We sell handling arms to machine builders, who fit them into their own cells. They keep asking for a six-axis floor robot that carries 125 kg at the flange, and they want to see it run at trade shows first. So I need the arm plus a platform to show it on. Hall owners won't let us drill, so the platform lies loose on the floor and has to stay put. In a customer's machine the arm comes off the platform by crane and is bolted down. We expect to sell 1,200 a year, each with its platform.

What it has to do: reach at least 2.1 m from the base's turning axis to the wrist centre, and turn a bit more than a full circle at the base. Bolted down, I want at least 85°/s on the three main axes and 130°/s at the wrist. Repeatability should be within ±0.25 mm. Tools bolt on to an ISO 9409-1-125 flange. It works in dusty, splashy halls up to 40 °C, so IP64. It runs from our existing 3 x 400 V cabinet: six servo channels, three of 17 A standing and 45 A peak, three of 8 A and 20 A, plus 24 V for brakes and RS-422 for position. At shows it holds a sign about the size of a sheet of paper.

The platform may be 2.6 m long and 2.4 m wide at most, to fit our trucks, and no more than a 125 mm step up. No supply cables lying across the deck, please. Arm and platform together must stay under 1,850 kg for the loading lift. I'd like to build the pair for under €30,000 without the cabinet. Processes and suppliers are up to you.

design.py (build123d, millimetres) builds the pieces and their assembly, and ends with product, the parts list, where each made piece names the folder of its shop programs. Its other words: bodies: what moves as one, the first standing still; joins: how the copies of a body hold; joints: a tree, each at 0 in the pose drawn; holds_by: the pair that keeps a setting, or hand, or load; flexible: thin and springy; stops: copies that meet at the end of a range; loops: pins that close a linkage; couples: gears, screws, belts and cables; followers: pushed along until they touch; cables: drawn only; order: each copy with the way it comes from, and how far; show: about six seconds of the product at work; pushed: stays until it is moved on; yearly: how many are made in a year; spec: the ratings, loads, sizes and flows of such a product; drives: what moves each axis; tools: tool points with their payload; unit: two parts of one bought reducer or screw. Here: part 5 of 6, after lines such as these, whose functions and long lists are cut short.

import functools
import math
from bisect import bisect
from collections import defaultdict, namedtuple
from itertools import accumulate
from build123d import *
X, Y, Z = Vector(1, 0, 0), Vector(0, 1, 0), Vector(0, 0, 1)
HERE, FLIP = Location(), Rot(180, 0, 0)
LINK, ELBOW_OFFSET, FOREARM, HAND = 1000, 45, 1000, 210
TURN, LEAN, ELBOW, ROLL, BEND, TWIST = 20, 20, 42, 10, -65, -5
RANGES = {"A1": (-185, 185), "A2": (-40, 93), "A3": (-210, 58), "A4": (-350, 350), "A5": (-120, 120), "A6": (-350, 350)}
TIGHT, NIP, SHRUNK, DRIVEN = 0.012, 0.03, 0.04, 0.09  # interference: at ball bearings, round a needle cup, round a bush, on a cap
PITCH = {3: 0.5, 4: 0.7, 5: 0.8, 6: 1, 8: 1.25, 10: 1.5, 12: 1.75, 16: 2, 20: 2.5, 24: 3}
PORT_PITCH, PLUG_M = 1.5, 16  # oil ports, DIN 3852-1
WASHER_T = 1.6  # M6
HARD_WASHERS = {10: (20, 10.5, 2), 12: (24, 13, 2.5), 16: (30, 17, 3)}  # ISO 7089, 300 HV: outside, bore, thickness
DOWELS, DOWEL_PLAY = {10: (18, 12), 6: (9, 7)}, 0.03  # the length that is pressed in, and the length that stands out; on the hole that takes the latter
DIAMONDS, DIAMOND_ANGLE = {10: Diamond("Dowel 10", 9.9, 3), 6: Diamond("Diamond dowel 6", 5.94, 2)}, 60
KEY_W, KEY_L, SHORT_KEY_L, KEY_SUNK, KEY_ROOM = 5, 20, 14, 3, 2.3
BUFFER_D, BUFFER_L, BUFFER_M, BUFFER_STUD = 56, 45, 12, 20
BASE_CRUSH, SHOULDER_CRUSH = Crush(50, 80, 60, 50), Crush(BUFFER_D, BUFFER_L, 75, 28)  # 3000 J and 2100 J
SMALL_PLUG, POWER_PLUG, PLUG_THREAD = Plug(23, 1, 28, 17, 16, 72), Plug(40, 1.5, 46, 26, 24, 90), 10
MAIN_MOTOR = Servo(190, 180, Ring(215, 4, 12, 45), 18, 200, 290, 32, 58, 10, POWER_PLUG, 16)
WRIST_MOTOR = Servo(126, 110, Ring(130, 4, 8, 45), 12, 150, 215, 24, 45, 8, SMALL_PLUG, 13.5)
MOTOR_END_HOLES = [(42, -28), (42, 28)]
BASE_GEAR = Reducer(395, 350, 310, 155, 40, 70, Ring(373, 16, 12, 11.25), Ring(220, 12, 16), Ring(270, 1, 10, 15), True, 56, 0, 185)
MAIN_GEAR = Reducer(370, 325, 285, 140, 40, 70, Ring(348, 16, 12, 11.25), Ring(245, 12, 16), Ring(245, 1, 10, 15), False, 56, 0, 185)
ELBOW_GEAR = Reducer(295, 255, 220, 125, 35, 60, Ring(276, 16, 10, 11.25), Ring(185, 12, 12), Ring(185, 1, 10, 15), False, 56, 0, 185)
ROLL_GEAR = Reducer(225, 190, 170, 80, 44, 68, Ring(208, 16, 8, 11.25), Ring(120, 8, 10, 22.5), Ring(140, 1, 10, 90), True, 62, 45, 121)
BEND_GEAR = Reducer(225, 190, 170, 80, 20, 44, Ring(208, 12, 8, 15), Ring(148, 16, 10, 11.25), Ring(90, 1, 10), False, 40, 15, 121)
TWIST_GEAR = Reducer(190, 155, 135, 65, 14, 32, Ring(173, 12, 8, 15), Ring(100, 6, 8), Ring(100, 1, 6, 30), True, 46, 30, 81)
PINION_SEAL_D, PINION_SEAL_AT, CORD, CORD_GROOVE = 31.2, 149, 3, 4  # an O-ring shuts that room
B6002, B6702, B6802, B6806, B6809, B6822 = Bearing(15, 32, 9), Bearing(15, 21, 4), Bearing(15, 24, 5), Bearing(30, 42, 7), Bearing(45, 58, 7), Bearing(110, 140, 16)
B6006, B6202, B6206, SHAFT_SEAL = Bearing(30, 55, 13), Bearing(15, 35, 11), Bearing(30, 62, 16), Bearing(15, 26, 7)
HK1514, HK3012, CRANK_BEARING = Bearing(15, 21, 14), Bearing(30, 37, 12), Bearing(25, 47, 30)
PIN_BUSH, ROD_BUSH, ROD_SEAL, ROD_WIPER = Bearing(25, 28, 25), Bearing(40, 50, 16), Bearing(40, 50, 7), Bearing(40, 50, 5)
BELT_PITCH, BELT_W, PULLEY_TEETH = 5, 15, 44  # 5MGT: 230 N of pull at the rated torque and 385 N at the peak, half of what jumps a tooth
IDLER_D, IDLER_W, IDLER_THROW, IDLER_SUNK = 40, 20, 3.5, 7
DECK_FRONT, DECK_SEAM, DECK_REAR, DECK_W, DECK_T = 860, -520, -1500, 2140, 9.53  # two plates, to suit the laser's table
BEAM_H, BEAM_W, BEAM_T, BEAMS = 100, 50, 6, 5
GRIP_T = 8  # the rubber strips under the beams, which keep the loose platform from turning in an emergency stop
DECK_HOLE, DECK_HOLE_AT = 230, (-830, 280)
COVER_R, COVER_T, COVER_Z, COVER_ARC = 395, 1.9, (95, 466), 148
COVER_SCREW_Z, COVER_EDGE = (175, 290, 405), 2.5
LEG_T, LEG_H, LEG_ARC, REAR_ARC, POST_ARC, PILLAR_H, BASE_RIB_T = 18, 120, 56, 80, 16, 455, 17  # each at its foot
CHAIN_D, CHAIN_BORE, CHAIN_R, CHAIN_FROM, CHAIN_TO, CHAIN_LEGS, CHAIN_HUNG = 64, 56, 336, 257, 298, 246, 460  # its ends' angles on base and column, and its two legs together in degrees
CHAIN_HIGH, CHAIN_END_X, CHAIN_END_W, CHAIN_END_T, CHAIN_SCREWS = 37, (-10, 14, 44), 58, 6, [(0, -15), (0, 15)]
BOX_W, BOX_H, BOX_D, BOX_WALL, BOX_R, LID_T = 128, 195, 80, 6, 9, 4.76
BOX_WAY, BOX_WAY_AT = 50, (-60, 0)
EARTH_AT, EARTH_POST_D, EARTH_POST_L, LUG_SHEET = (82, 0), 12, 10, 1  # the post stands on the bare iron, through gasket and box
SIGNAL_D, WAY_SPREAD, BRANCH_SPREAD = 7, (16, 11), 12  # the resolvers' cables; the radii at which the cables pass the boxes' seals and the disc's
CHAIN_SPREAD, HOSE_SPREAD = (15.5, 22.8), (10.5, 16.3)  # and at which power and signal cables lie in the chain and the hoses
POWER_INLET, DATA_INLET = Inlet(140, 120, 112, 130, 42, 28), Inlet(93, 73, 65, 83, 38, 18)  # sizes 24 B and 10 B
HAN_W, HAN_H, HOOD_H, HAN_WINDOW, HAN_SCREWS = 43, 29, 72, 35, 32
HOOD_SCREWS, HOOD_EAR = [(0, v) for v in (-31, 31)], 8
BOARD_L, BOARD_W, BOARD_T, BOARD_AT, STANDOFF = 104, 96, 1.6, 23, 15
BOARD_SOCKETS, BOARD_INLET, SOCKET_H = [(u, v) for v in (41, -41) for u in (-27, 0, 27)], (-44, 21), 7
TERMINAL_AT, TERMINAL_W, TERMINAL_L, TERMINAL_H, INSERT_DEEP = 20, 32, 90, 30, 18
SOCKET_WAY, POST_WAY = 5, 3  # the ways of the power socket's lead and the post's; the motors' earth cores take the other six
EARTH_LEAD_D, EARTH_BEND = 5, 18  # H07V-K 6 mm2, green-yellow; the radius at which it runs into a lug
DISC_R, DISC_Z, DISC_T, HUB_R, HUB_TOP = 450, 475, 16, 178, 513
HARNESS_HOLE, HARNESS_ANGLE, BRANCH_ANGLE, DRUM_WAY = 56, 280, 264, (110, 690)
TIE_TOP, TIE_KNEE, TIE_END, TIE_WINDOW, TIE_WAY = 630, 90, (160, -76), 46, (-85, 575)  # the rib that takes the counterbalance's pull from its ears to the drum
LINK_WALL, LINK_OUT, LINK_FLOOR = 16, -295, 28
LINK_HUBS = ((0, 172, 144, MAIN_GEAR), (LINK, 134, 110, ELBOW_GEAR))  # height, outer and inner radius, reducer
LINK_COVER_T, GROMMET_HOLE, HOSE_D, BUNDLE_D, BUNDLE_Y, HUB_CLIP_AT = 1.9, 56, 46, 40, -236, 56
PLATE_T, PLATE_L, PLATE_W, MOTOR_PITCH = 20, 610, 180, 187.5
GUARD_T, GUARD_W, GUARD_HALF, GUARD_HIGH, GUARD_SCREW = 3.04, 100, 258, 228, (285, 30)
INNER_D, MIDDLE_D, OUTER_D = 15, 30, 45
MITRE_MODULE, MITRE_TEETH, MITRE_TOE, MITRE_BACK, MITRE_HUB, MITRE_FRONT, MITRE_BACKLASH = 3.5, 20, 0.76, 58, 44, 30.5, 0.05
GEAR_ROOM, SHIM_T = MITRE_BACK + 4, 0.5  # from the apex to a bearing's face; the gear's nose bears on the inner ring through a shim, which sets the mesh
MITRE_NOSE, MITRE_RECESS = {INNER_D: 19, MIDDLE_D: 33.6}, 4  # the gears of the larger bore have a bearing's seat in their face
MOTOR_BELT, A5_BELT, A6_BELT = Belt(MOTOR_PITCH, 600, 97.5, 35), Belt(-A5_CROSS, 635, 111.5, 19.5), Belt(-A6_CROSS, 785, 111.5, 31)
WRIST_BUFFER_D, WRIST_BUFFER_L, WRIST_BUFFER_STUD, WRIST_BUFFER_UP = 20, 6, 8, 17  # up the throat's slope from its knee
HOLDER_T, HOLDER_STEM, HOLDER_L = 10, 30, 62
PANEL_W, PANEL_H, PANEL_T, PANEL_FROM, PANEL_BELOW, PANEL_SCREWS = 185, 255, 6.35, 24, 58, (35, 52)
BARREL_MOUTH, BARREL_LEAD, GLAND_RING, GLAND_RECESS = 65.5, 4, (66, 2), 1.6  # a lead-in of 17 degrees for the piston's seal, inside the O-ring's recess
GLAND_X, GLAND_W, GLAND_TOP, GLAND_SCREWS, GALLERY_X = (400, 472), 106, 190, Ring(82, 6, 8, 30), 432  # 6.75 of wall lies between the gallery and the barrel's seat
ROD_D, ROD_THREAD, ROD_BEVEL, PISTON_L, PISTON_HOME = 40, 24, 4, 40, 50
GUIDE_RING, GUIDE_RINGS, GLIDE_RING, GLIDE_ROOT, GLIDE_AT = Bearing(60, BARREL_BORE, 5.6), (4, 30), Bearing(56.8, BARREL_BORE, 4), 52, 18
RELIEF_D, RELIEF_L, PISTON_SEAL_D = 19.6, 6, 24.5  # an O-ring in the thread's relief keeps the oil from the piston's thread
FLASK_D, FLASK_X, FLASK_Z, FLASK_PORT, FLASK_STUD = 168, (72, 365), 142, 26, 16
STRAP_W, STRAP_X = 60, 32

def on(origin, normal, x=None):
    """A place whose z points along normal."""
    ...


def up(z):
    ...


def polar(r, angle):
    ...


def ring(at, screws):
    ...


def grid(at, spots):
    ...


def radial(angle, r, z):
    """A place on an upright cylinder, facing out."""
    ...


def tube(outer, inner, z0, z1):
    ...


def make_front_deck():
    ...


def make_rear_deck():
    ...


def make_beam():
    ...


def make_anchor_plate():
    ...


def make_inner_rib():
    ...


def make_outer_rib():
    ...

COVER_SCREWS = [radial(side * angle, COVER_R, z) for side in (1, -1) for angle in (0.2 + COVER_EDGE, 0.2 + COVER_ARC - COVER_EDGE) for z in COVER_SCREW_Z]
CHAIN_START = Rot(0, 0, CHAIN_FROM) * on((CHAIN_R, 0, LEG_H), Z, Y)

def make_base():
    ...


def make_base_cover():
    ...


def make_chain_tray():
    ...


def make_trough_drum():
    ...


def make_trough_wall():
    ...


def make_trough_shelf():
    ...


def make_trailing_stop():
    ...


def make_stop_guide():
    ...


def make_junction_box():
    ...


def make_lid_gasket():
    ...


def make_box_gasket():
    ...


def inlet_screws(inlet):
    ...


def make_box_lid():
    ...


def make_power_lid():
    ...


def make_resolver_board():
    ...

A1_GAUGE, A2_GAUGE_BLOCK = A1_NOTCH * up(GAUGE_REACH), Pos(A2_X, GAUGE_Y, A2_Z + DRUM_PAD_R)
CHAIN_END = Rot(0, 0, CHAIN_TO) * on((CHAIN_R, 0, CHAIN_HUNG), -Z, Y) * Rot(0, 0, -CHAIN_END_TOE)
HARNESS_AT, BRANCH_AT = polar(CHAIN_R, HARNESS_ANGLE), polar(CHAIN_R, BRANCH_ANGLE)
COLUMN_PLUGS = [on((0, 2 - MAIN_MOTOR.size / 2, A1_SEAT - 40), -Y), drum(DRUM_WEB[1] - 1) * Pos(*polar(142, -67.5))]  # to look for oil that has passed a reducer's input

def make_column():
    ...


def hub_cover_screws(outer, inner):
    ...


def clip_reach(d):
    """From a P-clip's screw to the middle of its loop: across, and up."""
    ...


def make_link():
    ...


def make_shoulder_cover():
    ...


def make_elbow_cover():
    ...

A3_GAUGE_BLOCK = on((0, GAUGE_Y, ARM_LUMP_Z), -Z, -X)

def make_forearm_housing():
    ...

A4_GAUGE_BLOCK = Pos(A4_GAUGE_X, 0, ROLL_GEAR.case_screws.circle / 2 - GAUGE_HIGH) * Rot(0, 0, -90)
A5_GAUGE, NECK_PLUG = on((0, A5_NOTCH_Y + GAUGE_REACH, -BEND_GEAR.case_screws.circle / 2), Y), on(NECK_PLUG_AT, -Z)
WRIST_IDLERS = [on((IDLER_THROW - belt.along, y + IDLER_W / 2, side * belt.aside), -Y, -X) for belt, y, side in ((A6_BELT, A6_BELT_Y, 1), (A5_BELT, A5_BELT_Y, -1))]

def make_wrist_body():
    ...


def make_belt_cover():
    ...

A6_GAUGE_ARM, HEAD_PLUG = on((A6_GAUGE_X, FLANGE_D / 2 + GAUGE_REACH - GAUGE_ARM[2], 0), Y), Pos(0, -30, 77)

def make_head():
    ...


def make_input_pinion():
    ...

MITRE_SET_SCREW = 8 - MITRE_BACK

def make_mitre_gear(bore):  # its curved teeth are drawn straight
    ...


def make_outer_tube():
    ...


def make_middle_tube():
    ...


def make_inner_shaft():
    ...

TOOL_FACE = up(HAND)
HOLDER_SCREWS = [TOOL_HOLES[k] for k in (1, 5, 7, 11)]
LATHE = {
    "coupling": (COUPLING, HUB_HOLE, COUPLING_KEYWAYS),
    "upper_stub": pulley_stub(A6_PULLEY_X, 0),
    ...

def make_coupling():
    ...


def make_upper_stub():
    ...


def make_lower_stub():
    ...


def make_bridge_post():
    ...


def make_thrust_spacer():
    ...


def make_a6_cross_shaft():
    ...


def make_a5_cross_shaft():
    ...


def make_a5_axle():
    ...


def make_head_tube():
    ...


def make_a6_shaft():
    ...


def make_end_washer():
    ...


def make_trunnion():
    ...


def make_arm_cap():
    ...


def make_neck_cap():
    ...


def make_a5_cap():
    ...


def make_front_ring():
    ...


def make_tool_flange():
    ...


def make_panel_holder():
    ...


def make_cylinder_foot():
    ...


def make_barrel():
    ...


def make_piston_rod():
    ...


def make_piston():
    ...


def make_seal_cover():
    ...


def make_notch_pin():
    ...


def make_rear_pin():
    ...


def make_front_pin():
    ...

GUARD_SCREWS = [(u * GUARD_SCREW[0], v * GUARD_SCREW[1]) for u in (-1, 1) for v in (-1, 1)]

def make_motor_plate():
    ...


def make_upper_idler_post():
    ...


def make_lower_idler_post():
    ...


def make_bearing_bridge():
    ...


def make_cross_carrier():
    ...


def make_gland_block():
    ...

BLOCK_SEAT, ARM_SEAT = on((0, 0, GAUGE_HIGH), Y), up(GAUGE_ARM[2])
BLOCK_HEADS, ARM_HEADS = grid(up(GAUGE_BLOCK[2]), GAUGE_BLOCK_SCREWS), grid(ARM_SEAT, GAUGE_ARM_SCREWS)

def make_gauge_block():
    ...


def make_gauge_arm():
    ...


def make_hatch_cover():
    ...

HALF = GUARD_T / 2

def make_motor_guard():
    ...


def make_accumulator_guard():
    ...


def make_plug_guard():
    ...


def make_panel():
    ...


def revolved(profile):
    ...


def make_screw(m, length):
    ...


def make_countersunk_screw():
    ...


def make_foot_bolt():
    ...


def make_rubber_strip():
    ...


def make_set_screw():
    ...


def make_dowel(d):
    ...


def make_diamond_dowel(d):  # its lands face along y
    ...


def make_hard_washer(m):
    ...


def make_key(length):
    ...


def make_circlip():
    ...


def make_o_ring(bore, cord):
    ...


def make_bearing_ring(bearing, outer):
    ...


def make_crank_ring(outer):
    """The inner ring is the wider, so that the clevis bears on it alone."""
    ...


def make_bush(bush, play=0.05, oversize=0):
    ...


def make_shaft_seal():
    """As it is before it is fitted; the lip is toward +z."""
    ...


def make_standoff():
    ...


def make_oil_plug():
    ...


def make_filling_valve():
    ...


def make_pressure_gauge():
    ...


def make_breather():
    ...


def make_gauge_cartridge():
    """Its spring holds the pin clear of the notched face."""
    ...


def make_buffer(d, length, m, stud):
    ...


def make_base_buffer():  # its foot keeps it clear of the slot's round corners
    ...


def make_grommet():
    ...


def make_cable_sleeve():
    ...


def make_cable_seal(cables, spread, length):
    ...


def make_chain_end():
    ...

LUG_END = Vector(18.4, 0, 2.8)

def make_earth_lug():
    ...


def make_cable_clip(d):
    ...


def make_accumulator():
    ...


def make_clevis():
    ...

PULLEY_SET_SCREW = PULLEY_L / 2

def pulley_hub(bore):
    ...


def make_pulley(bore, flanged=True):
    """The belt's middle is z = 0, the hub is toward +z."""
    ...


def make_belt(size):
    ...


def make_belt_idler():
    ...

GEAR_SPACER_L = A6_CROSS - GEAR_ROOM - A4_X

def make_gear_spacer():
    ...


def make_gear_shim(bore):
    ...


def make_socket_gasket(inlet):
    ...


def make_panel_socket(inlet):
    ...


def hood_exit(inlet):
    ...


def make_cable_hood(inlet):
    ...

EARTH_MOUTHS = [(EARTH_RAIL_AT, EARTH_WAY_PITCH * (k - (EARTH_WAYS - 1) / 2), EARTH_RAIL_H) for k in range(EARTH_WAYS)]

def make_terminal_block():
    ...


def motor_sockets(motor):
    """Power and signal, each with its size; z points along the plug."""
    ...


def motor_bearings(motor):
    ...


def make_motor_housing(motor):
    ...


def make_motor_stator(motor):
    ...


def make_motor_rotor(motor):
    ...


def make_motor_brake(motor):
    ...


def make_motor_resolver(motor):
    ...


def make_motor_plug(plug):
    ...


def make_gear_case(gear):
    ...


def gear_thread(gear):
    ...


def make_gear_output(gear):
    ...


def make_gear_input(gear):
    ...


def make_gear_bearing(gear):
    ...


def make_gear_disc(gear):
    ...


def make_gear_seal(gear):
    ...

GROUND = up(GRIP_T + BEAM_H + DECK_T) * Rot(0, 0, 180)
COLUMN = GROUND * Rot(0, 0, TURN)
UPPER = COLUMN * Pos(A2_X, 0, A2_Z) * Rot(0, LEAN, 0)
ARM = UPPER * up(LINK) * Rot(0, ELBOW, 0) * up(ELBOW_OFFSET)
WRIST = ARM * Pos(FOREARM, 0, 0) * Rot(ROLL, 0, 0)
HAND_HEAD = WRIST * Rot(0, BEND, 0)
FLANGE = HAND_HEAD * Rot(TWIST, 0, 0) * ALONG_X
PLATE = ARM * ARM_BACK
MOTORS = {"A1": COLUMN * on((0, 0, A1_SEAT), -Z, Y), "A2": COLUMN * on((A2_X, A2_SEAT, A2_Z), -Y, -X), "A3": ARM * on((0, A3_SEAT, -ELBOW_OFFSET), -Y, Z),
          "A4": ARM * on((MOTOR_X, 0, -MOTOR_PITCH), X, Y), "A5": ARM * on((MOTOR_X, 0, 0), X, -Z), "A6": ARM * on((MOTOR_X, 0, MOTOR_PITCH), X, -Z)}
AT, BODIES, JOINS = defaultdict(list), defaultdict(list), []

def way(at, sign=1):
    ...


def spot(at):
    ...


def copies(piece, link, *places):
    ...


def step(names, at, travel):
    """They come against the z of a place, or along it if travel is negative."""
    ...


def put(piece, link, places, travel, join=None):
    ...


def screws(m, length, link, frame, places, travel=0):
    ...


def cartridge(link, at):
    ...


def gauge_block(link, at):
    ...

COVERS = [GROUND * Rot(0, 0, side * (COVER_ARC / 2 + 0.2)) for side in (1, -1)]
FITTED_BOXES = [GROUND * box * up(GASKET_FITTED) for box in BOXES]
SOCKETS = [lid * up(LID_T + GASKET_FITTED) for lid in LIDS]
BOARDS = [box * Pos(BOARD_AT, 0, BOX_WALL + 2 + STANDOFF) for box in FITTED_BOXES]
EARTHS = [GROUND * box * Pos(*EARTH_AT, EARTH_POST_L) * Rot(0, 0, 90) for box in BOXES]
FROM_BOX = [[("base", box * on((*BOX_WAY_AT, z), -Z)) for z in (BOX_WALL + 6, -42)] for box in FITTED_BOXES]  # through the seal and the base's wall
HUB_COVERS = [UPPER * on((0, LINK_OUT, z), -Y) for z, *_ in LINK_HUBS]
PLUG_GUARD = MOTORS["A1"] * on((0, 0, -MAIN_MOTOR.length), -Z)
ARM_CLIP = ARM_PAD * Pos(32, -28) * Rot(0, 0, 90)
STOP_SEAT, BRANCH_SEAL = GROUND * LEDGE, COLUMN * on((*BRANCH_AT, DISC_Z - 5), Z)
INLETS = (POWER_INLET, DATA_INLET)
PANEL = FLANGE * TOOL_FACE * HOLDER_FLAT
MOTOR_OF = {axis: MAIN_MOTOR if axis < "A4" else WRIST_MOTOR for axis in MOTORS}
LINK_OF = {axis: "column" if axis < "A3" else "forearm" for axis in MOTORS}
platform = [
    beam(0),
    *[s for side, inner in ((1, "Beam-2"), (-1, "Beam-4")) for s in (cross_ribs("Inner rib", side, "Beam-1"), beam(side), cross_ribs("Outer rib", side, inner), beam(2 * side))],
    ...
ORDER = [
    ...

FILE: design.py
    screws(4, 12, "base", HERE, [at for socket, inlet in zip(SOCKETS, INLETS) for at in grid(socket * up(5), inlet_screws(inlet))], 40),
    *[put(piece, "base", socket, 40) for piece, socket in zip(("Power hood", "Cable hood"), SOCKETS)],
    screws(6, 16, "base", HERE, [at for socket in SOCKETS for at in grid(socket * up(HAN_H + HOOD_EAR), HOOD_SCREWS)], 100),
    *[put("Power plug" if plug is POWER_PLUG else "Motor plug", LINK_OF[axis], at * socket, 14) for axis, at in MOTORS.items() for plug, socket in motor_sockets(MOTOR_OF[axis])],
    put("Cable sleeve", "column", COLUMN * Pos(*HARNESS_AT, DISC_Z), 45, ("Column-1", "press")),
    put("Branch cable seal", "column", BRANCH_SEAL, -35, ("Column-1", "press")),
    put("Cable clip", "forearm", ARM * ARM_CLIP, 30),
    screws(8, 12, "forearm", ARM * ARM_CLIP, [up(2)], 60),
    put("Shoulder cover", "link", HUB_COVERS[0], 20),
    put("Elbow cover", "link", HUB_COVERS[1], 20),
    screws(6, 12, "link", HERE, [at for cover, hub in zip(HUB_COVERS, LINK_HUBS) for at in ring(cover * up(LINK_COVER_T), hub_cover_screws(*hub[1:3]))]),
    put("Grommet", "link", HUB_COVERS, 20),
    *[step(copies("Base cover", "base", at), at * Rot(0, 90, 0), 400) for at in COVERS],
    *[screws(6, 16, "base", GROUND, [at * up(COVER_T) for at in COVER_SCREWS[k:k + len(COVER_SCREW_Z)]]) for k in range(0, len(COVER_SCREWS), len(COVER_SCREW_Z))],
    put("Motor guard", "forearm", PLATE * up(PLATE_T), 240),
    screws(8, 20, "forearm", PLATE * up(PLATE_T + GUARD_T), grid(HERE, GUARD_SCREWS)),
    put("Plug guard", "column", PLUG_GUARD, 180),
    screws(6, 12, "column", PLUG_GUARD, grid(up(GUARD_T), MOTOR_END_HOLES)),
    *[put("Oil plug", "column", COLUMN * at, 200) for at in COLUMN_PLUGS],
    # Mastering
    cartridge("column", COLUMN * A1_GAUGE),
    *[s for link, at in (("column", COLUMN * A2_GAUGE_BLOCK), ("forearm", ARM * A3_GAUGE_BLOCK), ("wrist", WRIST * A4_GAUGE_BLOCK)) for s in gauge_block(link, at)],
    cartridge("wrist", WRIST * A5_GAUGE),
    put("Gauge arm", "head", HAND_HEAD * A6_GAUGE_ARM, 20),
    screws(5, 25, "head", HAND_HEAD * A6_GAUGE_ARM, ARM_HEADS),
    cartridge("head", HAND_HEAD * A6_GAUGE_ARM * ARM_SEAT),
    # The exhibit's panel
    put("Panel holder", "flange", FLANGE * TOOL_FACE, 20),
    screws(10, 25, "flange", FLANGE, [up(HOLDER_T) * at for at in HOLDER_SCREWS]),
    put("Panel", "flange", PANEL, 30),
    screws(6, 20, "flange", PANEL, [Pos(u, 0, PANEL_T) for u in PANEL_SCREWS]),
]


# ================================================================ cables
def waypoint(link, frame, point, heading):
    """A place that a cable passes, along z."""
    return link, frame * on(point, Vector(heading).normalized(), Vector(heading).cross(Vector(0.3, 0.5, 0.8)))


def strand(path, radius, angle):
    """One cable of a bundle that follows path."""
    side, points = Plane(path[0][1]).x_dir, []
    for link, at in path:
        heading = Plane(at).z_dir
        side = (side - heading * side.dot(heading)).normalized()
        u, v = polar(radius, angle)
        points.append([link, spot(Pos(at.position + side * u + heading.cross(side) * v)), way(at)])
    return points


def route(link, frame, *points):
    return [waypoint(link, frame, p[:3], p[3:]) for p in points]


def round_base(link, frame, angle, z, sense, rise=0, r=CHAIN_R):
    return waypoint(link, frame, (*polar(r, angle), z), (*polar(1, angle + 90 * sense), rise))


def chain_path():
    """Round the base's neck and back. As the column turns, the bend moves half as far, and neither leg runs out."""
    low, high, top = LEG_H + CHAIN_HIGH, CHAIN_HUNG - CHAIN_HIGH, CHAIN_TO + TURN
    bend, mouth = (CHAIN_LEGS + CHAIN_FROM + top) / 2, on((CHAIN_END_X[1], 0, CHAIN_HIGH), X)
    between = lambda a, b, count: [a + (b - a) * k / count for k in range(1, count + 1)]
    return [("base", GROUND * CHAIN_START * mouth), *[round_base("base", GROUND, angle, low, 1) for angle in between(CHAIN_FROM, bend, 4)],
            round_base("base", GROUND, bend + math.degrees((high - low) / 2 / CHAIN_R), (low + high) / 2, 1, 999),
            *[round_base("column", COLUMN, angle - TURN, high, -1) for angle in between(top, bend, 3)[::-1]], ("column", COLUMN * CHAIN_END * mouth * FLIP)]


CHAIN = chain_path()
TO_CHAIN = [[round_base("base", GROUND, angle, z, 1, rise, r) for angle, z, rise, r in points] for points in (
    ((183, 270, -0.2, 302), (215, 205, -0.4, 310), (245, 160, -0.1, 334)), ((203, 266, -0.3, 335), (228, 200, -0.55, 345), (247, 160, -0.1, 340)))]
# A corrugated hose guards the arm's eight cables from the disc to the shoulder, and another from the elbow to the forearm's clip
SHOULDER_HOSE = [*route("column", COLUMN, (*HARNESS_AT, DISC_Z - 3, 0, 0, 1), (*HARNESS_AT, 520, 0, 0, 1), (130, -425, 735, 0.55, -0.6, 0.6), (325, -480, 850, 1, 0.35, 0.25)),
                 *route("link", UPPER, (0, LINK_OUT - 25, 0, 0, 1, 0), (0, LINK_OUT + 3, 0, 0, 1, 0))]
IN_LINK = route("link", UPPER, *[(0, BUNDLE_Y, z, 0, 0, 1) for z in (HUB_CLIP_AT, LINK / 2, LINK - HUB_CLIP_AT)])
ELBOW_HOSE = [*route("link", UPPER, (0, LINK_OUT + 3, LINK, 0, -1, 0), (0, LINK_OUT - 25, LINK, 0, -1, 0)), *route("forearm", ARM, (160, -470, -35, 1, 0, 0.1), (320, -290, 35, 0.15, 1, 0.7)),
              *[("forearm", ARM * ARM_CLIP * on((u, *clip_reach(HOSE_D)), X)) for u in (-14, 14)]]
TO_ARM = [*SHOULDER_HOSE, *IN_LINK, *ELBOW_HOSE, *route("forearm", ARM, (200, 72, 180, -1, 0.4, 0))]
TO_COLUMN = [*[("column", BRANCH_SEAL * up(z)) for z in (0, 30)],
             *route("column", COLUMN, *[(TIE_WAY[0], y, TIE_WAY[1], 0, 1, 0) for y in (-200, -160)], (-135, -40, 580, -0.1, 1, 0), (-122, 80, 590, 0.5, 1, 0.1), (-30, 135, 610, 1, 0.1, 0.2))]
LAST_LEG = {
    "A1": lambda k: route("column", COLUMN, (60, 140, 640 + 16 * k, 1, 0, 0.5), (132 - 10 * k, 130, 742 + 50 * k, 0, -0.1, 1)),
    "A2": lambda k: route("column", COLUMN, *[(x, DRUM_WAY[0], DRUM_WAY[1] + 6 - 14 * k, 1, 0, 0) for x in (120, 175)], (222, 205, DRUM_WAY[1] + 6 - 14 * k, 0.2, 1, 0)),
    "A3": lambda k: route("forearm", ARM, (-50, 160 + 30 * k, 175, -1, 0.7, -0.2), (-140, 235 + 45 * k, 125, -0.2, 0.7, -1)),
    "A4": lambda k: route("forearm", ARM, (-60, 112, 150 - 14 * k, -1, 0.2, -0.3), (-215, 118, 40 - 14 * k, -1, 0, -0.8)),
    "A5": lambda k: route("forearm", ARM, (-60, 125, 165 - 14 * k, -1, 0.2, -0.2), (-215, 135, 60 - 14 * k, -1, 0, -0.8)),
    "A6": lambda k: route("forearm", ARM, (-60, 108, 190 - 14 * k, -1, 0.3, -0.1), (-200, 125, 165 - 14 * k, -1, 0, -0.3)),
}
POWER_CABLES, POWER_PLACES = [MAIN_MOTOR.cable, WRIST_MOTOR.cable] * 3, (0, 2, 4, 1, 3, 5)  # thick and thin lie in turn; the places of A1 to A6
BRANCH_CABLES = [MAIN_MOTOR.cable, SIGNAL_D] * 2


def motor_cable(number, axis, k):
    """k: 0 for power and brake, 1 for resolver and winding sensor."""
    place = number if k else POWER_PLACES[number]
    in_base = strand(FROM_BOX[k] + TO_CHAIN[k], WAY_SPREAD[k], 60 * place) + strand(CHAIN, CHAIN_SPREAD[k], 60 * place + 30 * k)
    trunk = strand(TO_COLUMN, BRANCH_SPREAD, 180 * number + 90 * k) if axis < "A3" else strand(TO_ARM, HOSE_SPREAD[k], 90 * number + 45 * k)
    size, socket = motor_sockets(MOTOR_OF[axis])[k]
    u, v = BOARD_SOCKETS[number]
    start = route("base", BOARDS[k], *([(-TERMINAL_AT - TERMINAL_W / 2, 15 * (place - 2.5), 22, -1, 0, 0)], [(u, v, BOARD_T + SOCKET_H, 0, 0, 1), (u / 2 - 36, 0.6 * v + u / 4, 40, -1, -v / 100, 0)])[k])
    return {"d": (POWER_CABLES[place], SIGNAL_D)[k], "finish": "black rubber", "through": strand(start, 0, 0) + in_base + trunk + strand([*LAST_LEG[axis](k), (LINK_OF[axis], MOTORS[axis] * socket * up(size.end) * FLIP)], 0, 0)}


def conduit(path, d, finish="#c4c2b0 plastic"):
    return {"d": d, "finish": finish, "through": strand(path, 0, 0)}


def supply_cable(k, side):
    return {"d": INLETS[k].cable, "finish": "black rubber", "through": strand([("base", SOCKETS[k] * hood_exit(INLETS[k])), *route("base", GROUND, (DECK_HOLE_AT[0] + 30, DECK_HOLE_AT[1] - 30 + 22 * side, 10, -0.8, 0.7, -0.8),
            (DECK_HOLE_AT[0] - 130, DECK_HOLE_AT[1] + 30 + 22 * side, -80, -1, 0, 0), (DECK_REAR, DECK_HOLE_AT[1] + 30 + 22 * side, -90, -1, 0, 0))], 0, 0)}


def power_loom(u, d):
    """The cores from one module of the power socket to their terminals."""
    return {"d": d, "finish": "grey plastic", "through": strand(route("base", SOCKETS[0], (BOARD_AT + u, 0, -INSERT_DEEP, 0, 0, -1)) + route("base", BOARDS[0], (u, 0, TERMINAL_H, 0, 0, -1)), 0, 0)}


def data_lead():
    """From the data socket's insert to the board's J1."""
    return {"d": 5, "finish": "grey plastic", "through": strand(route("base", SOCKETS[1], (-21, 10, -INSERT_DEEP, 0, 0, -1)) + route("base", BOARDS[1], (*BOARD_INLET, BOARD_T + SOCKET_H, 0, 0, -1)), 0, 0)}


def earth_contact(k):
    """Out of a socket's earth contact."""
    return route("base", SOCKETS[k], (INLETS[k].window / 2 - 8, 12, -INSERT_DEEP, 0.3, 0, -1))


def to_lug(k):
    """Down between the plate or board and the box's wall, and into the lug on the post."""
    return route("base", EARTHS[k] * Pos(LUG_END), *[(x, 0, EARTH_BEND - z, -z, 0, -x) for x, z in (polar(EARTH_BEND, angle) for angle in (0, 45, 90))])


def earth_leads():
    """From the power socket to the earth rail, from the rail to its post on the base, and from the data socket to its own post."""
    feed = earth_contact(0) + route("base", BOARDS[0], (35, 12, 35, 1, 0, -0.6), (*EARTH_MOUTHS[SOCKET_WAY], 0, 0, -1))
    bond = route("base", BOARDS[0], (*EARTH_MOUTHS[POST_WAY], 0, 0, 1), (48, 2, 30, 0.3, 1, 1), (52.5, 16, 36, 0.3, 1, 0), (57, 30, 30, 0.3, 1, -1)) + to_lug(0)
    data = earth_contact(1) + route("base", FITTED_BOXES[1], (42, 18, 54, 1, 0.45, -0.25), (70, 31, 49, 1, 0.45, -0.55)) + to_lug(1)
    return [conduit(path, EARTH_LEAD_D, "#86a82c plastic") for path in (feed, bond, data)]


def hinge(name, parent, child, at, span=None):
    return {"name": name, "type": "hinge", "on": parent, "moves": child, "at": spot(at), "axis": way(at), **({"range": span} if span else {})}


def axis_joint(name, parent, child, at, pose):
    return hinge(name, parent, child, at, [end - pose for end in RANGES[name]])


def made(folder, material, finish, **more):
    return {"folder": folder, "material": material, "finish": finish, **more}


def unit(name, bought, finish, parts):
    """The parts of one bought unit, each with its grams."""
    return {f"{name} {part}": {"bought": bought, "material": "rubber" if part == "seal" else "steel", "finish": {"seal": "black rubber", "stator": "copper", "case": finish, "housing": finish}.get(part, "steel"), "grams": grams} for part, grams in parts.items()}


def thread(male, d, at, length, pitch=None):
    return {"male": male, "d": d, "pitch": pitch or PITCH[d], "from": spot(at), "to": spot(at * up(-length))}


PAINT, IRON, ALLOY = "#d9d6c0 paint", "ductile iron", "aluminium A356"
GEARS = {"Base reducer": (BASE_GEAR, 88), "Main reducer": (MAIN_GEAR, 66), "Elbow reducer": (ELBOW_GEAR, 40), "A4 reducer": (ROLL_GEAR, 13), "A5 reducer": (BEND_GEAR, 13), "A6 reducer": (TWIST_GEAR, 7.5)}  # with kilograms
GEAR_SHARES = {"case": 270, "output": 505, "input": 30, "bearing": 52, "disc": 44, "seal": 3}  # grams of each kilogram; two bearings, two discs
BEARINGS = {"6002": B6002, "6006": B6006, "6202": B6202, "6206": B6206, "6702": B6702, "6802": B6802, "6806": B6806, "6809": B6809, "6822": B6822}


def bought_pieces():
    pieces = {name: {"bought": "ISO4762 " + name.split()[1]} for name in AT if name.startswith("Screw M")}
    for name, (gear, kg) in GEARS.items():
        pieces |= unit(name, f"cycloidal reducer {gear.flange} x {gear.length}, {gear.ratio} to 1, oil-filled, with angular-contact main bearings, input bore {gear.bore or 'splined'}", PAINT, {part: kg * share for part, share in GEAR_SHARES.items()})
        if not gear.through:
            pieces[f"{name} output"]["threads"] = [thread(False, gear.out_screws.m, at, gear_thread(gear)) for at in ring(HERE, gear.out_screws)]
    for name, motor, rating, grams in (("Main motor", MAIN_MOTOR, "4.9 kW, 27 N m", (8500, 9500, 7500, 3200, 200, 300)), ("Wrist motor", WRIST_MOTOR, "1.9 kW, 11 N m", (3800, 4000, 3000, 650, 200, 200))):
        pieces |= unit(name, f"AC servo motor 400 V {rating} at standstill, 3000 rpm, with 24 V brake, resolver and winding sensor", PAINT, dict(zip(("housing", "stator", "rotor", "brake", "resolver", "bearing"), grams)))
        pieces[f"{name} housing"]["threads"] = [thread(True, plug.thread, at * up(plug.start + PLUG_THREAD), PLUG_THREAD, plug.pitch) for plug, at in motor_sockets(motor)]
    pieces["Main motor housing"]["threads"] += [thread(False, 6, at, 10) for at in grid(on((0, 0, -MAIN_MOTOR.length), -Z), MOTOR_END_HOLES)]
    pieces["Main motor rotor"]["threads"] = [thread(False, 8, up(MAIN_MOTOR.stub), 24)]
    for number, size in BEARINGS.items():
        for side in ("outer", "inner"):
            pieces[f"Bearing {number} {side} ring"] = {"bought": f"BEARING {number}"} if size is B6802 else {"bought": f"sealed ball bearing {number}, {size.bore} x {size.outside} x {size.width}", "material": "steel", "finish": "steel"}
    for name, kind, bore in (*((f"Pulley {bore}", "flanged", bore) for bore in (INNER_D, MIDDLE_D, OUTER_D)), ("Plain pulley", "unflanged", INNER_D)):
        pieces[name] = {"bought": f"{kind} steel timing pulley {PULLEY_TEETH}-5MGT-{BELT_W}, finish-bored {bore} F7 with a {KEY_W} mm keyway and an M6 tapped hole", "material": "steel", "finish": "blackened steel",
                        "threads": [thread(False, 6, radial(90, pulley_hub(bore) / 2, PULLEY_SET_SCREW), (pulley_hub(bore) - bore) / 2)]}
    for name, cables in (("Power", POWER_CABLES), ("Signal", [SIGNAL_D] * 6), ("Branch", BRANCH_CABLES)):
        pieces[f"{name} cable seal"] = {"bought": f"slit rubber sealing gland for a {BOX_WAY} mm hole and cables of {', '.join(f'{d:g}' for d in cables)} mm", "material": "rubber", "finish": "black rubber"}
    for bore in (INNER_D, MIDDLE_D):
        pieces[f"Mitre gear {bore}"] = {"bought": f"Zerol mitre gear, module {MITRE_MODULE}, {MITRE_TEETH} teeth, case-hardened, teeth ground to DIN 3965 quality 6, finish-bored {bore} F7 with keyway and M6 hole" + f", recessed {B6202.outside} N7 x {MITRE_RECESS}" * (bore == MIDDLE_D),
                                        "material": "steel", "finish": "steel", "threads": [thread(False, 6, radial(90, MITRE_HUB / 2, MITRE_SET_SCREW), (MITRE_HUB - bore) / 2)]}
        pieces[f"Gear shim {bore}"] = {"bought": f"steel shim {bore} x {MITRE_NOSE[bore]} x {SHIM_T}, picked from a set to suit the mesh", "material": "steel", "finish": "steel"}
    for m, (outside, bore, t) in HARD_WASHERS.items():
        pieces[f"Hard washer M{m}"] = {"bought": f"hardened washer 300 HV, {bore} x {outside} x {t}", "material": "steel", "finish": "blackened steel"}
    pieces["Dowel 6"] = {"bought": f"hardened dowel pin 6 m6 x {sum(DOWELS[6])}", "material": "steel", "finish": "steel"}
    for d, (name, head, land) in DIAMONDS.items():
        pieces[name] = {"bought": f"hardened dowel pin {d} m6 x {sum(DOWELS[d])}, ground, with a diamond head {head} x {DOWELS[d][1]} and lands of {land}", "material": "steel", "finish": "steel"}
    for name, length in (("Key", KEY_L), ("Short key", SHORT_KEY_L)):
        pieces[name] = {"bought": f"parallel key DIN6885 A 5 x 5 x {length}, steel C45", "material": "steel", "finish": "steel"}
    for name, plug, rating, grams in (("Motor plug", SMALL_PLUG, 28, 110), ("Power plug", POWER_PLUG, 70, 420)):
        pieces[name] = {"bought": f"circular plug M{plug.thread}, keyed, 630 V {rating} A", "material": "zinc", "finish": "#77766c paint", "grams": grams,
                        "threads": [thread(False, plug.thread, up(plug.start + PLUG_THREAD), PLUG_THREAD, plug.pitch)]}
    for (socket, gasket, hood), size, insert, grams in (
            (("Power socket", "Power socket gasket", "Power hood"), "24 B", "keyed modules, 690 V: 9 poles of 70 A, 9 of 40 A, 12 brake poles of 10 A, earth", (520, 760)),
            (("Panel socket", "Socket gasket", "Cable hood"), "10 B", "keyed insert, 10 poles of 16 A, earth", (240, 380))):
        pieces[socket] = {"bought": f"rectangular connector size {size}, screw-locked bulkhead housing with {insert}", "material": "aluminium", "finish": "dark grey paint", "grams": grams[0],
                          "threads": [thread(False, 6, at, 12) for at in grid(up(HAN_H), HOOD_SCREWS)]}
        pieces[gasket] = {"bought": f"flange gasket for a size {size} bulkhead housing, NBR", "material": "rubber NBR", "finish": "black rubber"}
        pieces[hood] = {"bought": f"rectangular connector size {size}, side-entry hood with insert and gland", "material": "aluminium", "finish": "#2a2a2c paint", "grams": grams[1]}
    for name, size in (("Motor belt", MOTOR_BELT), ("A5 wrist belt", A5_BELT), ("A6 wrist belt", A6_BELT)):
        pieces[name] = {"bought": f"timing belt 5MGT, aramid cord, {BELT_W} wide, endless, {size.length} long", "material": "rubber", "finish": "black rubber", "flexible": True}
    return pieces


def placed(name, piece):
    return [at * piece for at in AT[name]]


if __name__ == "__main__":
    assembly = Compound(children=[
        *placed("Front deck", make_front_deck()),  # Front deck
        *placed("Beam", make_beam()),  # Beam
        *placed("Rear deck", make_rear_deck()),  # Rear deck
        *placed("Anchor plate", make_anchor_plate()),  # Anchor plate
        *placed("Inner rib", make_inner_rib()),  # Inner rib
        *placed("Outer rib", make_outer_rib()),  # Outer rib
        *placed("Rubber strip", make_rubber_strip()),  # Rubber strip
        *placed("Base", make_base()),  # Base
        *placed("Notch pin", make_notch_pin()),  # Notch pin
        *placed("Trailing stop", make_trailing_stop()),  # Trailing stop
        *placed("Stop guide", make_stop_guide()),  # Stop guide
        *placed("Base buffer", make_base_buffer()),  # Base buffer
        *placed("Chain tray", make_chain_tray()),  # Chain tray
        *placed("Trough drum", make_trough_drum()),  # Trough drum
        *placed("Trough wall", make_trough_wall()),  # Trough wall
        *placed("Trough shelf", make_trough_shelf()),  # Trough shelf
        *placed("Countersunk screw", make_countersunk_screw()),  # Countersunk screw
        *placed("Chain end", make_chain_end()),  # Chain end
        *placed("Base reducer case", make_gear_case(BASE_GEAR)),  # Base reducer case

        *placed("Base reducer output", make_gear_output(BASE_GEAR)),  # Base reducer output
        *placed("Base reducer input", make_gear_input(BASE_GEAR)),  # Base reducer input
        *placed("Base reducer seal", make_gear_seal(BASE_GEAR)),  # Base reducer seal
        *placed("Base reducer bearing", make_gear_bearing(BASE_GEAR)),  # Base reducer bearing
        *placed("Base reducer disc", make_gear_disc(BASE_GEAR)),  # Base reducer disc
        *placed("Dowel 10", make_diamond_dowel(10)),  # Dowel 10
        *placed("Dowel 6", make_dowel(6)),  # Dowel 6
        *placed("Diamond dowel 6", make_diamond_dowel(6)),  # Diamond dowel 6
        *placed("Foot washer", revolved(tube(44, 25, 0, 4))),  # Foot washer
        *placed("Foot bolt", make_foot_bolt()),  # Foot bolt
        *placed("Main reducer case", make_gear_case(MAIN_GEAR)),  # Main reducer case
        *placed("Main reducer output", make_gear_output(MAIN_GEAR)),  # Main reducer output
        *placed("Main reducer input", make_gear_input(MAIN_GEAR)),  # Main reducer input
        *placed("Main reducer seal", make_gear_seal(MAIN_GEAR)),  # Main reducer seal
        *placed("Main reducer bearing", make_gear_bearing(MAIN_GEAR)),  # Main reducer bearing
        *placed("Main reducer disc", make_gear_disc(MAIN_GEAR)),  # Main reducer disc
        *placed("Column", make_column()),  # Column
        *placed("Main motor rotor", make_motor_rotor(MAIN_MOTOR)),  # Main motor rotor
        *placed("Main motor housing", make_motor_housing(MAIN_MOTOR)),  # Main motor housing
        *placed("Main motor stator", make_motor_stator(MAIN_MOTOR)),  # Main motor stator
        *placed("Main motor brake", make_motor_brake(MAIN_MOTOR)),  # Main motor brake
        *placed("Main motor resolver", make_motor_resolver(MAIN_MOTOR)),  # Main motor resolver
        *placed("Main motor bearing", make_bush(motor_bearings(MAIN_MOTOR)[0], 0)),  # Main motor bearing
        *placed("Input pinion", make_input_pinion()),  # Input pinion
        *placed("Pinion ring", make_o_ring(PINION_SEAL_D, CORD)),  # Pinion ring
        *placed("Buffer", make_buffer(BUFFER_D, BUFFER_L, BUFFER_M, BUFFER_STUD)),  # Buffer
        *placed("Shoulder buffer", make_buffer(*SHOULDER_CRUSH[:2], BUFFER_M, BUFFER_STUD)),  # Shoulder buffer
        *placed("Wrist buffer", make_buffer(WRIST_BUFFER_D, WRIST_BUFFER_L, 6, WRIST_BUFFER_STUD)),  # Wrist buffer
        *placed("Link", make_link()),  # Link
        *placed("Crank bearing outer ring", make_crank_ring(True)),  # Crank bearing outer ring
        *placed("Crank bearing inner ring", make_crank_ring(False)),  # Crank bearing inner ring
        *placed("Hard washer M16", make_hard_washer(16)),  # Hard washer M16
        *placed("Hard washer M12", make_hard_washer(12)),  # Hard washer M12
        *placed("Hard washer M10", make_hard_washer(10)),  # Hard washer M10
        *placed("Bundle clip", make_cable_clip(BUNDLE_D)),  # Bundle clip
        *placed("Pin bush", make_bush(PIN_BUSH, 0.02, SHRUNK)),  # Pin bush
        *placed("Forearm housing", make_forearm_housing()),  # Forearm housing
        *placed("Elbow reducer case", make_gear_case(ELBOW_GEAR)),  # Elbow reducer case
        *placed("Elbow reducer output", make_gear_output(ELBOW_GEAR)),  # Elbow reducer output
        *placed("Elbow reducer input", make_gear_input(ELBOW_GEAR)),  # Elbow reducer input
        *placed("Elbow reducer seal", make_gear_seal(ELBOW_GEAR)),  # Elbow reducer seal
        *placed("Elbow reducer bearing", make_gear_bearing(ELBOW_GEAR)),  # Elbow reducer bearing
        *placed("Elbow reducer disc", make_gear_disc(ELBOW_GEAR)),  # Elbow reducer disc
        *placed("Wrist body", make_wrist_body()),  # Wrist body
        *placed("Bearing 6802 outer ring", make_bearing_ring(B6802, True)),  # Bearing 6802 outer ring
        *placed("Bearing 6802 inner ring", make_bearing_ring(B6802, False)),  # Bearing 6802 inner ring
        *placed("A4 reducer case", make_gear_case(ROLL_GEAR)),  # A4 reducer case
        *placed("A4 reducer output", make_gear_output(ROLL_GEAR)),  # A4 reducer output
        *placed("A4 reducer input", make_gear_input(ROLL_GEAR)),  # A4 reducer input
        *placed("A4 reducer seal", make_gear_seal(ROLL_GEAR)),  # A4 reducer seal
        *placed("A4 reducer bearing", make_gear_bearing(ROLL_GEAR)),  # A4 reducer bearing
        *placed("A4 reducer disc", make_gear_disc(ROLL_GEAR)),  # A4 reducer disc
        *placed("Bearing 6806 outer ring", make_bearing_ring(B6806, True)),  # Bearing 6806 outer ring
        *placed("Bearing 6806 inner ring", make_bearing_ring(B6806, False)),  # Bearing 6806 inner ring
        *placed("Outer tube", make_outer_tube()),  # Outer tube
        *placed("Key", make_key(KEY_L)),  # Key
        *placed("Short key", make_key(SHORT_KEY_L)),  # Short key
        *placed("Middle tube", make_middle_tube()),  # Middle tube
        *placed("Needle bearing 30", make_bush(HK3012)),  # Needle bearing 30
        *placed("Inner shaft", make_inner_shaft()),  # Inner shaft
        *placed("Needle bearing 15", make_bush(HK1514)),  # Needle bearing 15
        *placed("Gear spacer", make_gear_spacer()),  # Gear spacer
        *placed("Gear shim 30", make_gear_shim(MIDDLE_D)),  # Gear shim 30
        *placed("Mitre gear 30", make_mitre_gear(MIDDLE_D)),  # Mitre gear 30
        *placed("Set screw", make_set_screw()),  # Set screw
        *placed("Gear shim 15", make_gear_shim(INNER_D)),  # Gear shim 15
        *placed("Thrust spacer", make_thrust_spacer()),  # Thrust spacer
        *placed("Mitre gear 15", make_mitre_gear(INNER_D)),  # Mitre gear 15
        *placed("Bearing 6822 outer ring", make_bearing_ring(B6822, True)),  # Bearing 6822 outer ring
        *placed("Bearing 6822 inner ring", make_bearing_ring(B6822, False)),  # Bearing 6822 inner ring
        *placed("Head", make_head()),  # Head
        *placed("Oil plug", make_oil_plug()),  # Oil plug
        *placed("A6 reducer case", make_gear_case(TWIST_GEAR)),  # A6 reducer case
        *placed("A6 reducer output", make_gear_output(TWIST_GEAR)),  # A6 reducer output
        *placed("A6 reducer input", make_gear_input(TWIST_GEAR)),  # A6 reducer input
        *placed("A6 reducer seal", make_gear_seal(TWIST_GEAR)),  # A6 reducer seal
        *placed("A6 reducer bearing", make_gear_bearing(TWIST_GEAR)),  # A6 reducer bearing
        *placed("A6 reducer disc", make_gear_disc(TWIST_GEAR)),  # A6 reducer disc
        *placed("Tool flange", make_tool_flange()),  # Tool flange
        *placed("A6 shaft", make_a6_shaft()),  # A6 shaft
        *placed("End washer", make_end_washer()),  # End washer
        *placed("Front ring", make_front_ring()),  # Front ring
        *placed("A5 reducer case", make_gear_case(BEND_GEAR)),  # A5 reducer case
        *placed("A5 reducer output", make_gear_output(BEND_GEAR)),  # A5 reducer output
        *placed("A5 reducer input", make_gear_input(BEND_GEAR)),  # A5 reducer input
        *placed("A5 reducer seal", make_gear_seal(BEND_GEAR)),  # A5 reducer seal
        *placed("A5 reducer bearing", make_gear_bearing(BEND_GEAR)),  # A5 reducer bearing
        *placed("A5 reducer disc", make_gear_disc(BEND_GEAR)),  # A5 reducer disc
        *placed("A5 cap", make_a5_cap()),  # A5 cap
        *placed("Trunnion", make_trunnion()),  # Trunnion
        *placed("Bearing 6206 outer ring", make_bearing_ring(B6206, True)),  # Bearing 6206 outer ring
        *placed("Bearing 6206 inner ring", make_bearing_ring(B6206, False)),  # Bearing 6206 inner ring
        *placed("Bearing 6006 outer ring", make_bearing_ring(B6006, True)),  # Bearing 6006 outer ring
        *placed("Bearing 6006 inner ring", make_bearing_ring(B6006, False)),  # Bearing 6006 inner ring
        *placed("Head tube", make_head_tube()),  # Head tube
        *placed("Bearing 6702 outer ring", make_bearing_ring(B6702, True)),  # Bearing 6702 outer ring
        *placed("Bearing 6702 inner ring", make_bearing_ring(B6702, False)),  # Bearing 6702 inner ring
        *placed("Pulley 30", make_pulley(MIDDLE_D)),  # Pulley 30
        *placed("A5 axle", make_a5_axle()),  # A5 axle
        *placed("Pulley 15", make_pulley(INNER_D)),  # Pulley 15
        *placed("Cross carrier", make_cross_carrier()),  # Cross carrier
        *placed("Shaft seal", make_shaft_seal()),  # Shaft seal
        *placed("Bearing 6202 outer ring", make_bearing_ring(B6202, True)),  # Bearing 6202 outer ring
        *placed("Bearing 6202 inner ring", make_bearing_ring(B6202, False)),  # Bearing 6202 inner ring
        *placed("Bearing 6002 outer ring", make_bearing_ring(B6002, True)),  # Bearing 6002 outer ring
        *placed("Bearing 6002 inner ring", make_bearing_ring(B6002, False)),  # Bearing 6002 inner ring
        *placed("A6 cross shaft", make_a6_cross_shaft()),  # A6 cross shaft
        *placed("Plain pulley", make_pulley(INNER_D, False)),  # Plain pulley
        *placed("A5 cross shaft", make_a5_cross_shaft()),  # A5 cross shaft
        *placed("A6 wrist belt", make_belt(A6_BELT)),  # A6 wrist belt
        *placed("A5 wrist belt", make_belt(A5_BELT)),  # A5 wrist belt
        *placed("Belt idler", make_belt_idler()),  # Belt idler
        *placed("Belt cover", make_belt_cover()),  # Belt cover
        *placed("Neck cap", make_neck_cap()),  # Neck cap
        *placed("Bearing bridge", make_bearing_bridge()),  # Bearing bridge
        *placed("Bearing 6809 outer ring", make_bearing_ring(B6809, True)),  # Bearing 6809 outer ring
        *placed("Bearing 6809 inner ring", make_bearing_ring(B6809, False)),  # Bearing 6809 inner ring
        *placed("Bridge post", make_bridge_post()),  # Bridge post
        *placed("Pulley 45", make_pulley(OUTER_D)),  # Pulley 45
        *placed("Motor belt", make_belt(MOTOR_BELT)),  # Motor belt
        *placed("Motor plate", make_motor_plate()),  # Motor plate
        *placed("Upper idler post", make_upper_idler_post()),  # Upper idler post
        *placed("Washer", revolved(tube(12, 6.4, 0, WASHER_T))),  # Washer
        *placed("Lower idler post", make_lower_idler_post()),  # Lower idler post
        *placed("Wrist motor rotor", make_motor_rotor(WRIST_MOTOR)),  # Wrist motor rotor
        *placed("Wrist motor housing", make_motor_housing(WRIST_MOTOR)),  # Wrist motor housing
        *placed("Wrist motor stator", make_motor_stator(WRIST_MOTOR)),  # Wrist motor stator
        *placed("Wrist motor brake", make_motor_brake(WRIST_MOTOR)),  # Wrist motor brake
        *placed("Wrist motor resolver", make_motor_resolver(WRIST_MOTOR)),  # Wrist motor resolver
        *placed("Wrist motor bearing", make_bush(motor_bearings(WRIST_MOTOR)[0], 0)),  # Wrist motor bearing
        *placed("Coupling", make_coupling()),  # Coupling
        *placed("Lower stub", make_lower_stub()),  # Lower stub
        *placed("Upper stub", make_upper_stub()),  # Upper stub
        *placed("Hatch cover", make_hatch_cover()),  # Hatch cover
        *placed("Arm cap", make_arm_cap()),  # Arm cap
        *placed("Barrel", make_barrel()),  # Barrel
        *placed("Cylinder foot", make_cylinder_foot()),  # Cylinder foot
        *placed("Breather", make_breather()),  # Breather
        *placed("Piston rod", make_piston_rod()),  # Piston rod
        *placed("Rod ring", make_o_ring(RELIEF_D, 3)),  # Rod ring
        *placed("Piston", make_piston()),  # Piston
        *placed("Piston O-ring", make_o_ring(GLIDE_ROOT, CORD)),  # Piston O-ring
        *placed("Piston ring", make_bush(GLIDE_RING, 0, 0.3)),  # Piston ring
        *placed("Guide ring", make_bush(GUIDE_RING, 0, -0.06)),  # Guide ring
        *placed("Gland ring", make_o_ring(*GLAND_RING)),  # Gland ring
        *placed("Gland block", make_gland_block()),  # Gland block
        *placed("Rod bush", make_bush(ROD_BUSH, 0.08, SHRUNK)),  # Rod bush
        *placed("Rod seal", make_bush(ROD_SEAL, -1.4, DRIVEN)),  # Rod seal
        *placed("Filling valve", make_filling_valve()),  # Filling valve
        *placed("Pressure gauge", make_pressure_gauge()),  # Pressure gauge
        *placed("Seal cover", make_seal_cover()),  # Seal cover
        *placed("Rod wiper", make_bush(ROD_WIPER, -1, DRIVEN)),  # Rod wiper
        *placed("Accumulator", make_accumulator()),  # Accumulator
        *placed("Clevis", make_clevis()),  # Clevis
        *placed("Accumulator guard", make_accumulator_guard()),  # Accumulator guard
        *placed("Rear pin", make_rear_pin()),  # Rear pin
        *placed("Front pin", make_front_pin()),  # Front pin
        *placed("Circlip", make_circlip()),  # Circlip
        *placed("Box gasket", make_box_gasket()),  # Box gasket
        *placed("Junction box", make_junction_box()),  # Junction box
        *placed("Earth lug", make_earth_lug()),  # Earth lug
        *placed("Earth post", revolved(tube(EARTH_POST_D, 6.4, 0, EARTH_POST_L))),  # Earth post
        *placed("Spring washer", revolved(tube(11.8, 6.1, 0, WASHER_T))),  # Spring washer
        *placed("Power cable seal", make_cable_seal(POWER_CABLES, WAY_SPREAD[0], BOX_WALL + 5.5)),  # Power cable seal
        *placed("Signal cable seal", make_cable_seal([SIGNAL_D] * 6, WAY_SPREAD[1], BOX_WALL + 5.5)),  # Signal cable seal
        *placed("Branch cable seal", make_cable_seal(BRANCH_CABLES, BRANCH_SPREAD, DISC_T + 10)),  # Branch cable seal
        *placed("Standoff", make_standoff()),  # Standoff
        *placed("Terminal block", make_terminal_block()),  # Terminal block
        *placed("Resolver board", make_resolver_board()),  # Resolver board
        *placed("Lid gasket", make_lid_gasket()),  # Lid gasket
        *placed("Box lid", make_box_lid()),  # Box lid
        *placed("Power lid", make_power_lid()),  # Power lid
        *placed("Socket gasket", make_socket_gasket(DATA_INLET)),  # Socket gasket
        *placed("Power socket gasket", make_socket_gasket(POWER_INLET)),  # Power socket gasket
        *placed("Panel socket", make_panel_socket(DATA_INLET)),  # Panel socket
        *placed("Power socket", make_panel_socket(POWER_INLET)),  # Power socket
        *placed("Cable hood", make_cable_hood(DATA_INLET)),  # Cable hood
        *placed("Power hood", make_cable_hood(POWER_INLET)),  # Power hood
        *placed("Motor plug", make_motor_plug(SMALL_PLUG)),  # Motor plug
        *placed("Power plug", make_motor_plug(POWER_PLUG)),  # Power plug
        *placed("Cable sleeve", make_cable_sleeve()),  # Cable sleeve
        *placed("Cable clip", make_cable_clip(HOSE_D)),  # Cable clip
        *placed("Shoulder cover", make_shoulder_cover()),  # Shoulder cover
        *placed("Elbow cover", make_elbow_cover()),  # Elbow cover
        *placed("Grommet", make_grommet()),  # Grommet
        *placed("Base cover", make_base_cover()),  # Base cover
        *placed("Motor guard", make_motor_guard()),  # Motor guard
        *placed("Plug guard", make_plug_guard()),  # Plug guard
        *placed("Gauge cartridge", make_gauge_cartridge()),  # Gauge cartridge
        *placed("Gauge block", make_gauge_block()),  # Gauge block
        *placed("Gauge arm", make_gauge_arm()),  # Gauge arm
        *placed("Panel holder", make_panel_holder()),  # Panel holder
        *placed("Panel", make_panel()),  # Panel
        *placed("Screw M3x8", make_screw(3, 8)),  # Screw M3x8
        *placed("Screw M4x12", make_screw(4, 12)),  # Screw M4x12
        *placed("Screw M5x10", make_screw(5, 10)),  # Screw M5x10
        *placed("Screw M5x16", make_screw(5, 16)),  # Screw M5x16
        *placed("Screw M5x25", make_screw(5, 25)),  # Screw M5x25
        *placed("Screw M5x30", make_screw(5, 30)),  # Screw M5x30
        *placed("Screw M6x12", make_screw(6, 12)),  # Screw M6x12
        *placed("Screw M6x16", make_screw(6, 16)),  # Screw M6x16
        *placed("Screw M6x20", make_screw(6, 20)),  # Screw M6x20
        *placed("Screw M6x25", make_screw(6, 25)),  # Screw M6x25
        *placed("Screw M6x30", make_screw(6, 30)),  # Screw M6x30
        *placed("Screw M8x12", make_screw(8, 12)),  # Screw M8x12
        *placed("Screw M8x16", make_screw(8, 16)),  # Screw M8x16
        *placed("Screw M8x20", make_screw(8, 20)),  # Screw M8x20
        *placed("Screw M8x25", make_screw(8, 25)),  # Screw M8x25
        *placed("Screw M8x30", make_screw(8, 30)),  # Screw M8x30
        *placed("Screw M8x35", make_screw(8, 35)),  # Screw M8x35
        *placed("Screw M8x40", make_screw(8, 40)),  # Screw M8x40
        *placed("Screw M8x75", make_screw(8, 75)),  # Screw M8x75
        *placed("Screw M8x80", make_screw(8, 80)),  # Screw M8x80
        *placed("Screw M8x160", make_screw(8, 160)),  # Screw M8x160
        *placed("Screw M10x25", make_screw(10, 25)),  # Screw M10x25
        *placed("Screw M10x45", make_screw(10, 45)),  # Screw M10x45
        *placed("Screw M10x50", make_screw(10, 50)),  # Screw M10x50
        *placed("Screw M10x100", make_screw(10, 100)),  # Screw M10x100
        *placed("Screw M10x150", make_screw(10, 150)),  # Screw M10x150
        *placed("Screw M12x35", make_screw(12, 35)),  # Screw M12x35
        *placed("Screw M12x50", make_screw(12, 50)),  # Screw M12x50
        *placed("Screw M12x55", make_screw(12, 55)),  # Screw M12x55
        *placed("Screw M16x60", make_screw(16, 60)),  # Screw M16x60
        *placed("Screw M16x180", make_screw(16, 180)),  # Screw M16x180
    ])

product = {
    "name": "Six-axis industrial robot arm, 125 kg payload, on an exhibition platform",
    "yearly": 1200,
    "pieces": {
        **{name: made(name.lower().replace(" ", "_"), material, finish) for material, finish, names in (
            ("mild steel S235", "#a9a890 paint", ("Front deck", "Rear deck", "Beam", "Anchor plate", "Inner rib", "Outer rib")),
            ("mild steel S235", PAINT, ("Chain tray",)),
            (IRON, PAINT, ("Base", "Column")),
            (ALLOY, PAINT, ("Link", "Forearm housing", "Wrist body", "Head", "Belt cover", "Junction box")),
            ("steel DC01", PAINT, ("Base cover", "Shoulder cover", "Elbow cover", "Hatch cover", "Trough drum", "Trough wall", "Trough shelf")),
            ("aluminium 6061-T6", PAINT, ("Motor plate", "Box lid", "Power lid", "Gauge block", "Gauge arm", "Arm cap", "Neck cap", "Front ring", "Panel holder")),
            ("aluminium 6061-T6", "aluminium", ("Bearing bridge", "Bridge post", "Cross carrier")),
            ("case-hardening steel 16MnCr5", "steel", ("Input pinion",)),
            ("steel C45", "steel", ("Outer tube", "Middle tube", "Inner shaft", "Coupling", "Upper stub", "Lower stub", "A6 cross shaft", "A5 cross shaft", "A5 axle", "Head tube", "A6 shaft", "Trunnion", "Thrust spacer")),
            ("steel C45", "blackened steel", ("Upper idler post", "Lower idler post", "Seal cover", "Notch pin", "End washer")),
            (IRON, "blackened steel", ("Trailing stop",)),
            ("structural steel S355", "blackened steel", ("Stop guide",)),
            ("steel C45", PAINT, ("A5 cap",)),
            ("aluminium 7075-T6", PAINT, ("Gland block",)),
            ("steel C45", "blackened steel", ("Tool flange",)),
            ("structural steel S355", PAINT, ("Barrel", "Cylinder foot", "Motor guard", "Accumulator guard", "Plug guard")),
            ("alloy steel 42CrMo4", "blackened steel", ("Rear pin", "Front pin")),
            ("rubber NBR", "black rubber", ("Lid gasket", "Box gasket")),
            ("FR4", "green plastic", ("Resolver board",))) for name in names},
        "Piston rod": made("piston_rod", "alloy steel 42CrMo4", "chrome", threads=[thread(True, d, up(z1), z1 - z0) for d, z0, z1 in LATHE["piston_rod"][0].threads]),
        "Piston": made("piston", "cast iron", "steel", threads=[thread(False, ROD_THREAD, up(PISTON_L - RELIEF_L), PISTON_L - RELIEF_L)]),
        "Panel": made("panel", "aluminium 5052-H32", "#2b2150 paint"),
        **bought_pieces(),
        "Foot bolt": {"bought": "ISO4017 M24x70"},
        "Foot washer": {"bought": "ISO7089 M24"},
        "Rubber strip": {"bought": f"anti-slip rubber strip {BEAM_W} x {GRIP_T}, cut to {DECK_FRONT - DECK_REAR}, friction 0.6", "material": "rubber", "finish": "black rubber"},
        "Set screw": {"bought": "ISO4026 M6x6"},
        "Countersunk screw": {"bought": "ISO10642 M5x16"},
        "Washer": {"bought": "ISO7089 M6"},
        "Belt idler": {"bought": f"smooth belt idler {IDLER_D} x {IDLER_W - 2} on sealed ball bearings, eccentric hub for an M6 screw", "material": "steel", "finish": "steel", "grams": 130},
        "Gear spacer": {"bought": f"inner-ring spacer for bearing 6806, {GEAR_SPACER_L} long", "material": "steel", "finish": "steel"},
        "Earth lug": {"bought": "crimp ring terminal M6, uninsulated, 4-6 mm2", "material": "copper", "finish": "tin"},
        "Earth post": {"bought": f"tinned brass spacer 6.4 x {EARTH_POST_D} x {EARTH_POST_L}", "material": "brass", "finish": "tin"},
        "Spring washer": {"bought": "spring lock washer M6, DIN 127 B, 6.1 x 11.8 x 1.6", "material": "spring steel", "finish": "zinc steel"},
        "Circlip": {"bought": "shaft circlip DIN 471 25 x 1.2, groove 23.9 x 1.3", "material": "spring steel", "finish": "blackened steel", "flexible": True},
        "Needle bearing 15": {"bought": "drawn cup needle bearing HK1514-RS, sealed", "material": "steel", "finish": "steel", "grams": 13},
        "Needle bearing 30": {"bought": "drawn cup needle bearing HK3012", "material": "steel", "finish": "steel", "grams": 23},
        "Shaft seal": {"bought": "rotary shaft seal 15 x 26 x 7, type A, nbr", "material": "rubber NBR", "finish": "black rubber"},
        **{f"Crank bearing {side} ring": {"bought": "sealed full-complement cylindrical roller bearing SL045005, 25 x 47 x 30, 45 kN", "material": "steel", "finish": "steel"} for side in ("outer", "inner")},
        "Pin bush": {"bought": "wrapped bush 25 x 28 x 25, PTFE on bronze", "material": "bronze", "finish": "bronze"},
        "Rod bush": {"bought": "bronze bush 40 D8 x 50 x 16", "material": "bronze", "finish": "bronze"},
        "Rod wiper": {"bought": "rod wiper 40 x 50 x 5, polyurethane, pressed in", "material": "rubber", "finish": "blue rubber"},
        "Rod seal": {"bought": "rod seal 40 x 50 x 7, polyurethane", "material": "rubber", "finish": "blue rubber"},
        "Piston ring": {"bought": "piston seal's slide ring 63 x 4, polyurethane 55 Shore D, 250 bar, 1 m/s", "material": "rubber", "finish": "blue rubber"},
        "Piston O-ring": {"bought": "O-ring 52 x 3, NBR", "material": "rubber NBR", "finish": "black rubber"},
        "Guide ring": {"bought": "piston guide strip 5.6 x 1.5, PTFE with bronze, cut for a 63 bore", "material": "PTFE", "finish": "brown plastic", "flexible": True},
        "Pinion ring": {"bought": "O-ring 31 x 3, NBR", "material": "rubber NBR", "finish": "black rubber"},
        "Rod ring": {"bought": "O-ring 19 x 3, NBR", "material": "rubber NBR", "finish": "black rubber"},
        "Gland ring": {"bought": "O-ring 66 x 2, NBR", "material": "rubber NBR", "finish": "black rubber"},
        "Accumulator": {"bought": "diaphragm accumulator 4 l, 210 bar, with its port seal and a fixing boss, charged with nitrogen to 75 bar", "material": "steel", "finish": PAINT, "grams": 11000,
                        "threads": [thread(True, FLASK_PORT, up(GLAND_X[0] + 14), 14, PORT_PITCH), thread(False, 8, up(STRAP_X + HALF) * FLIP, FLASK_STUD)]},
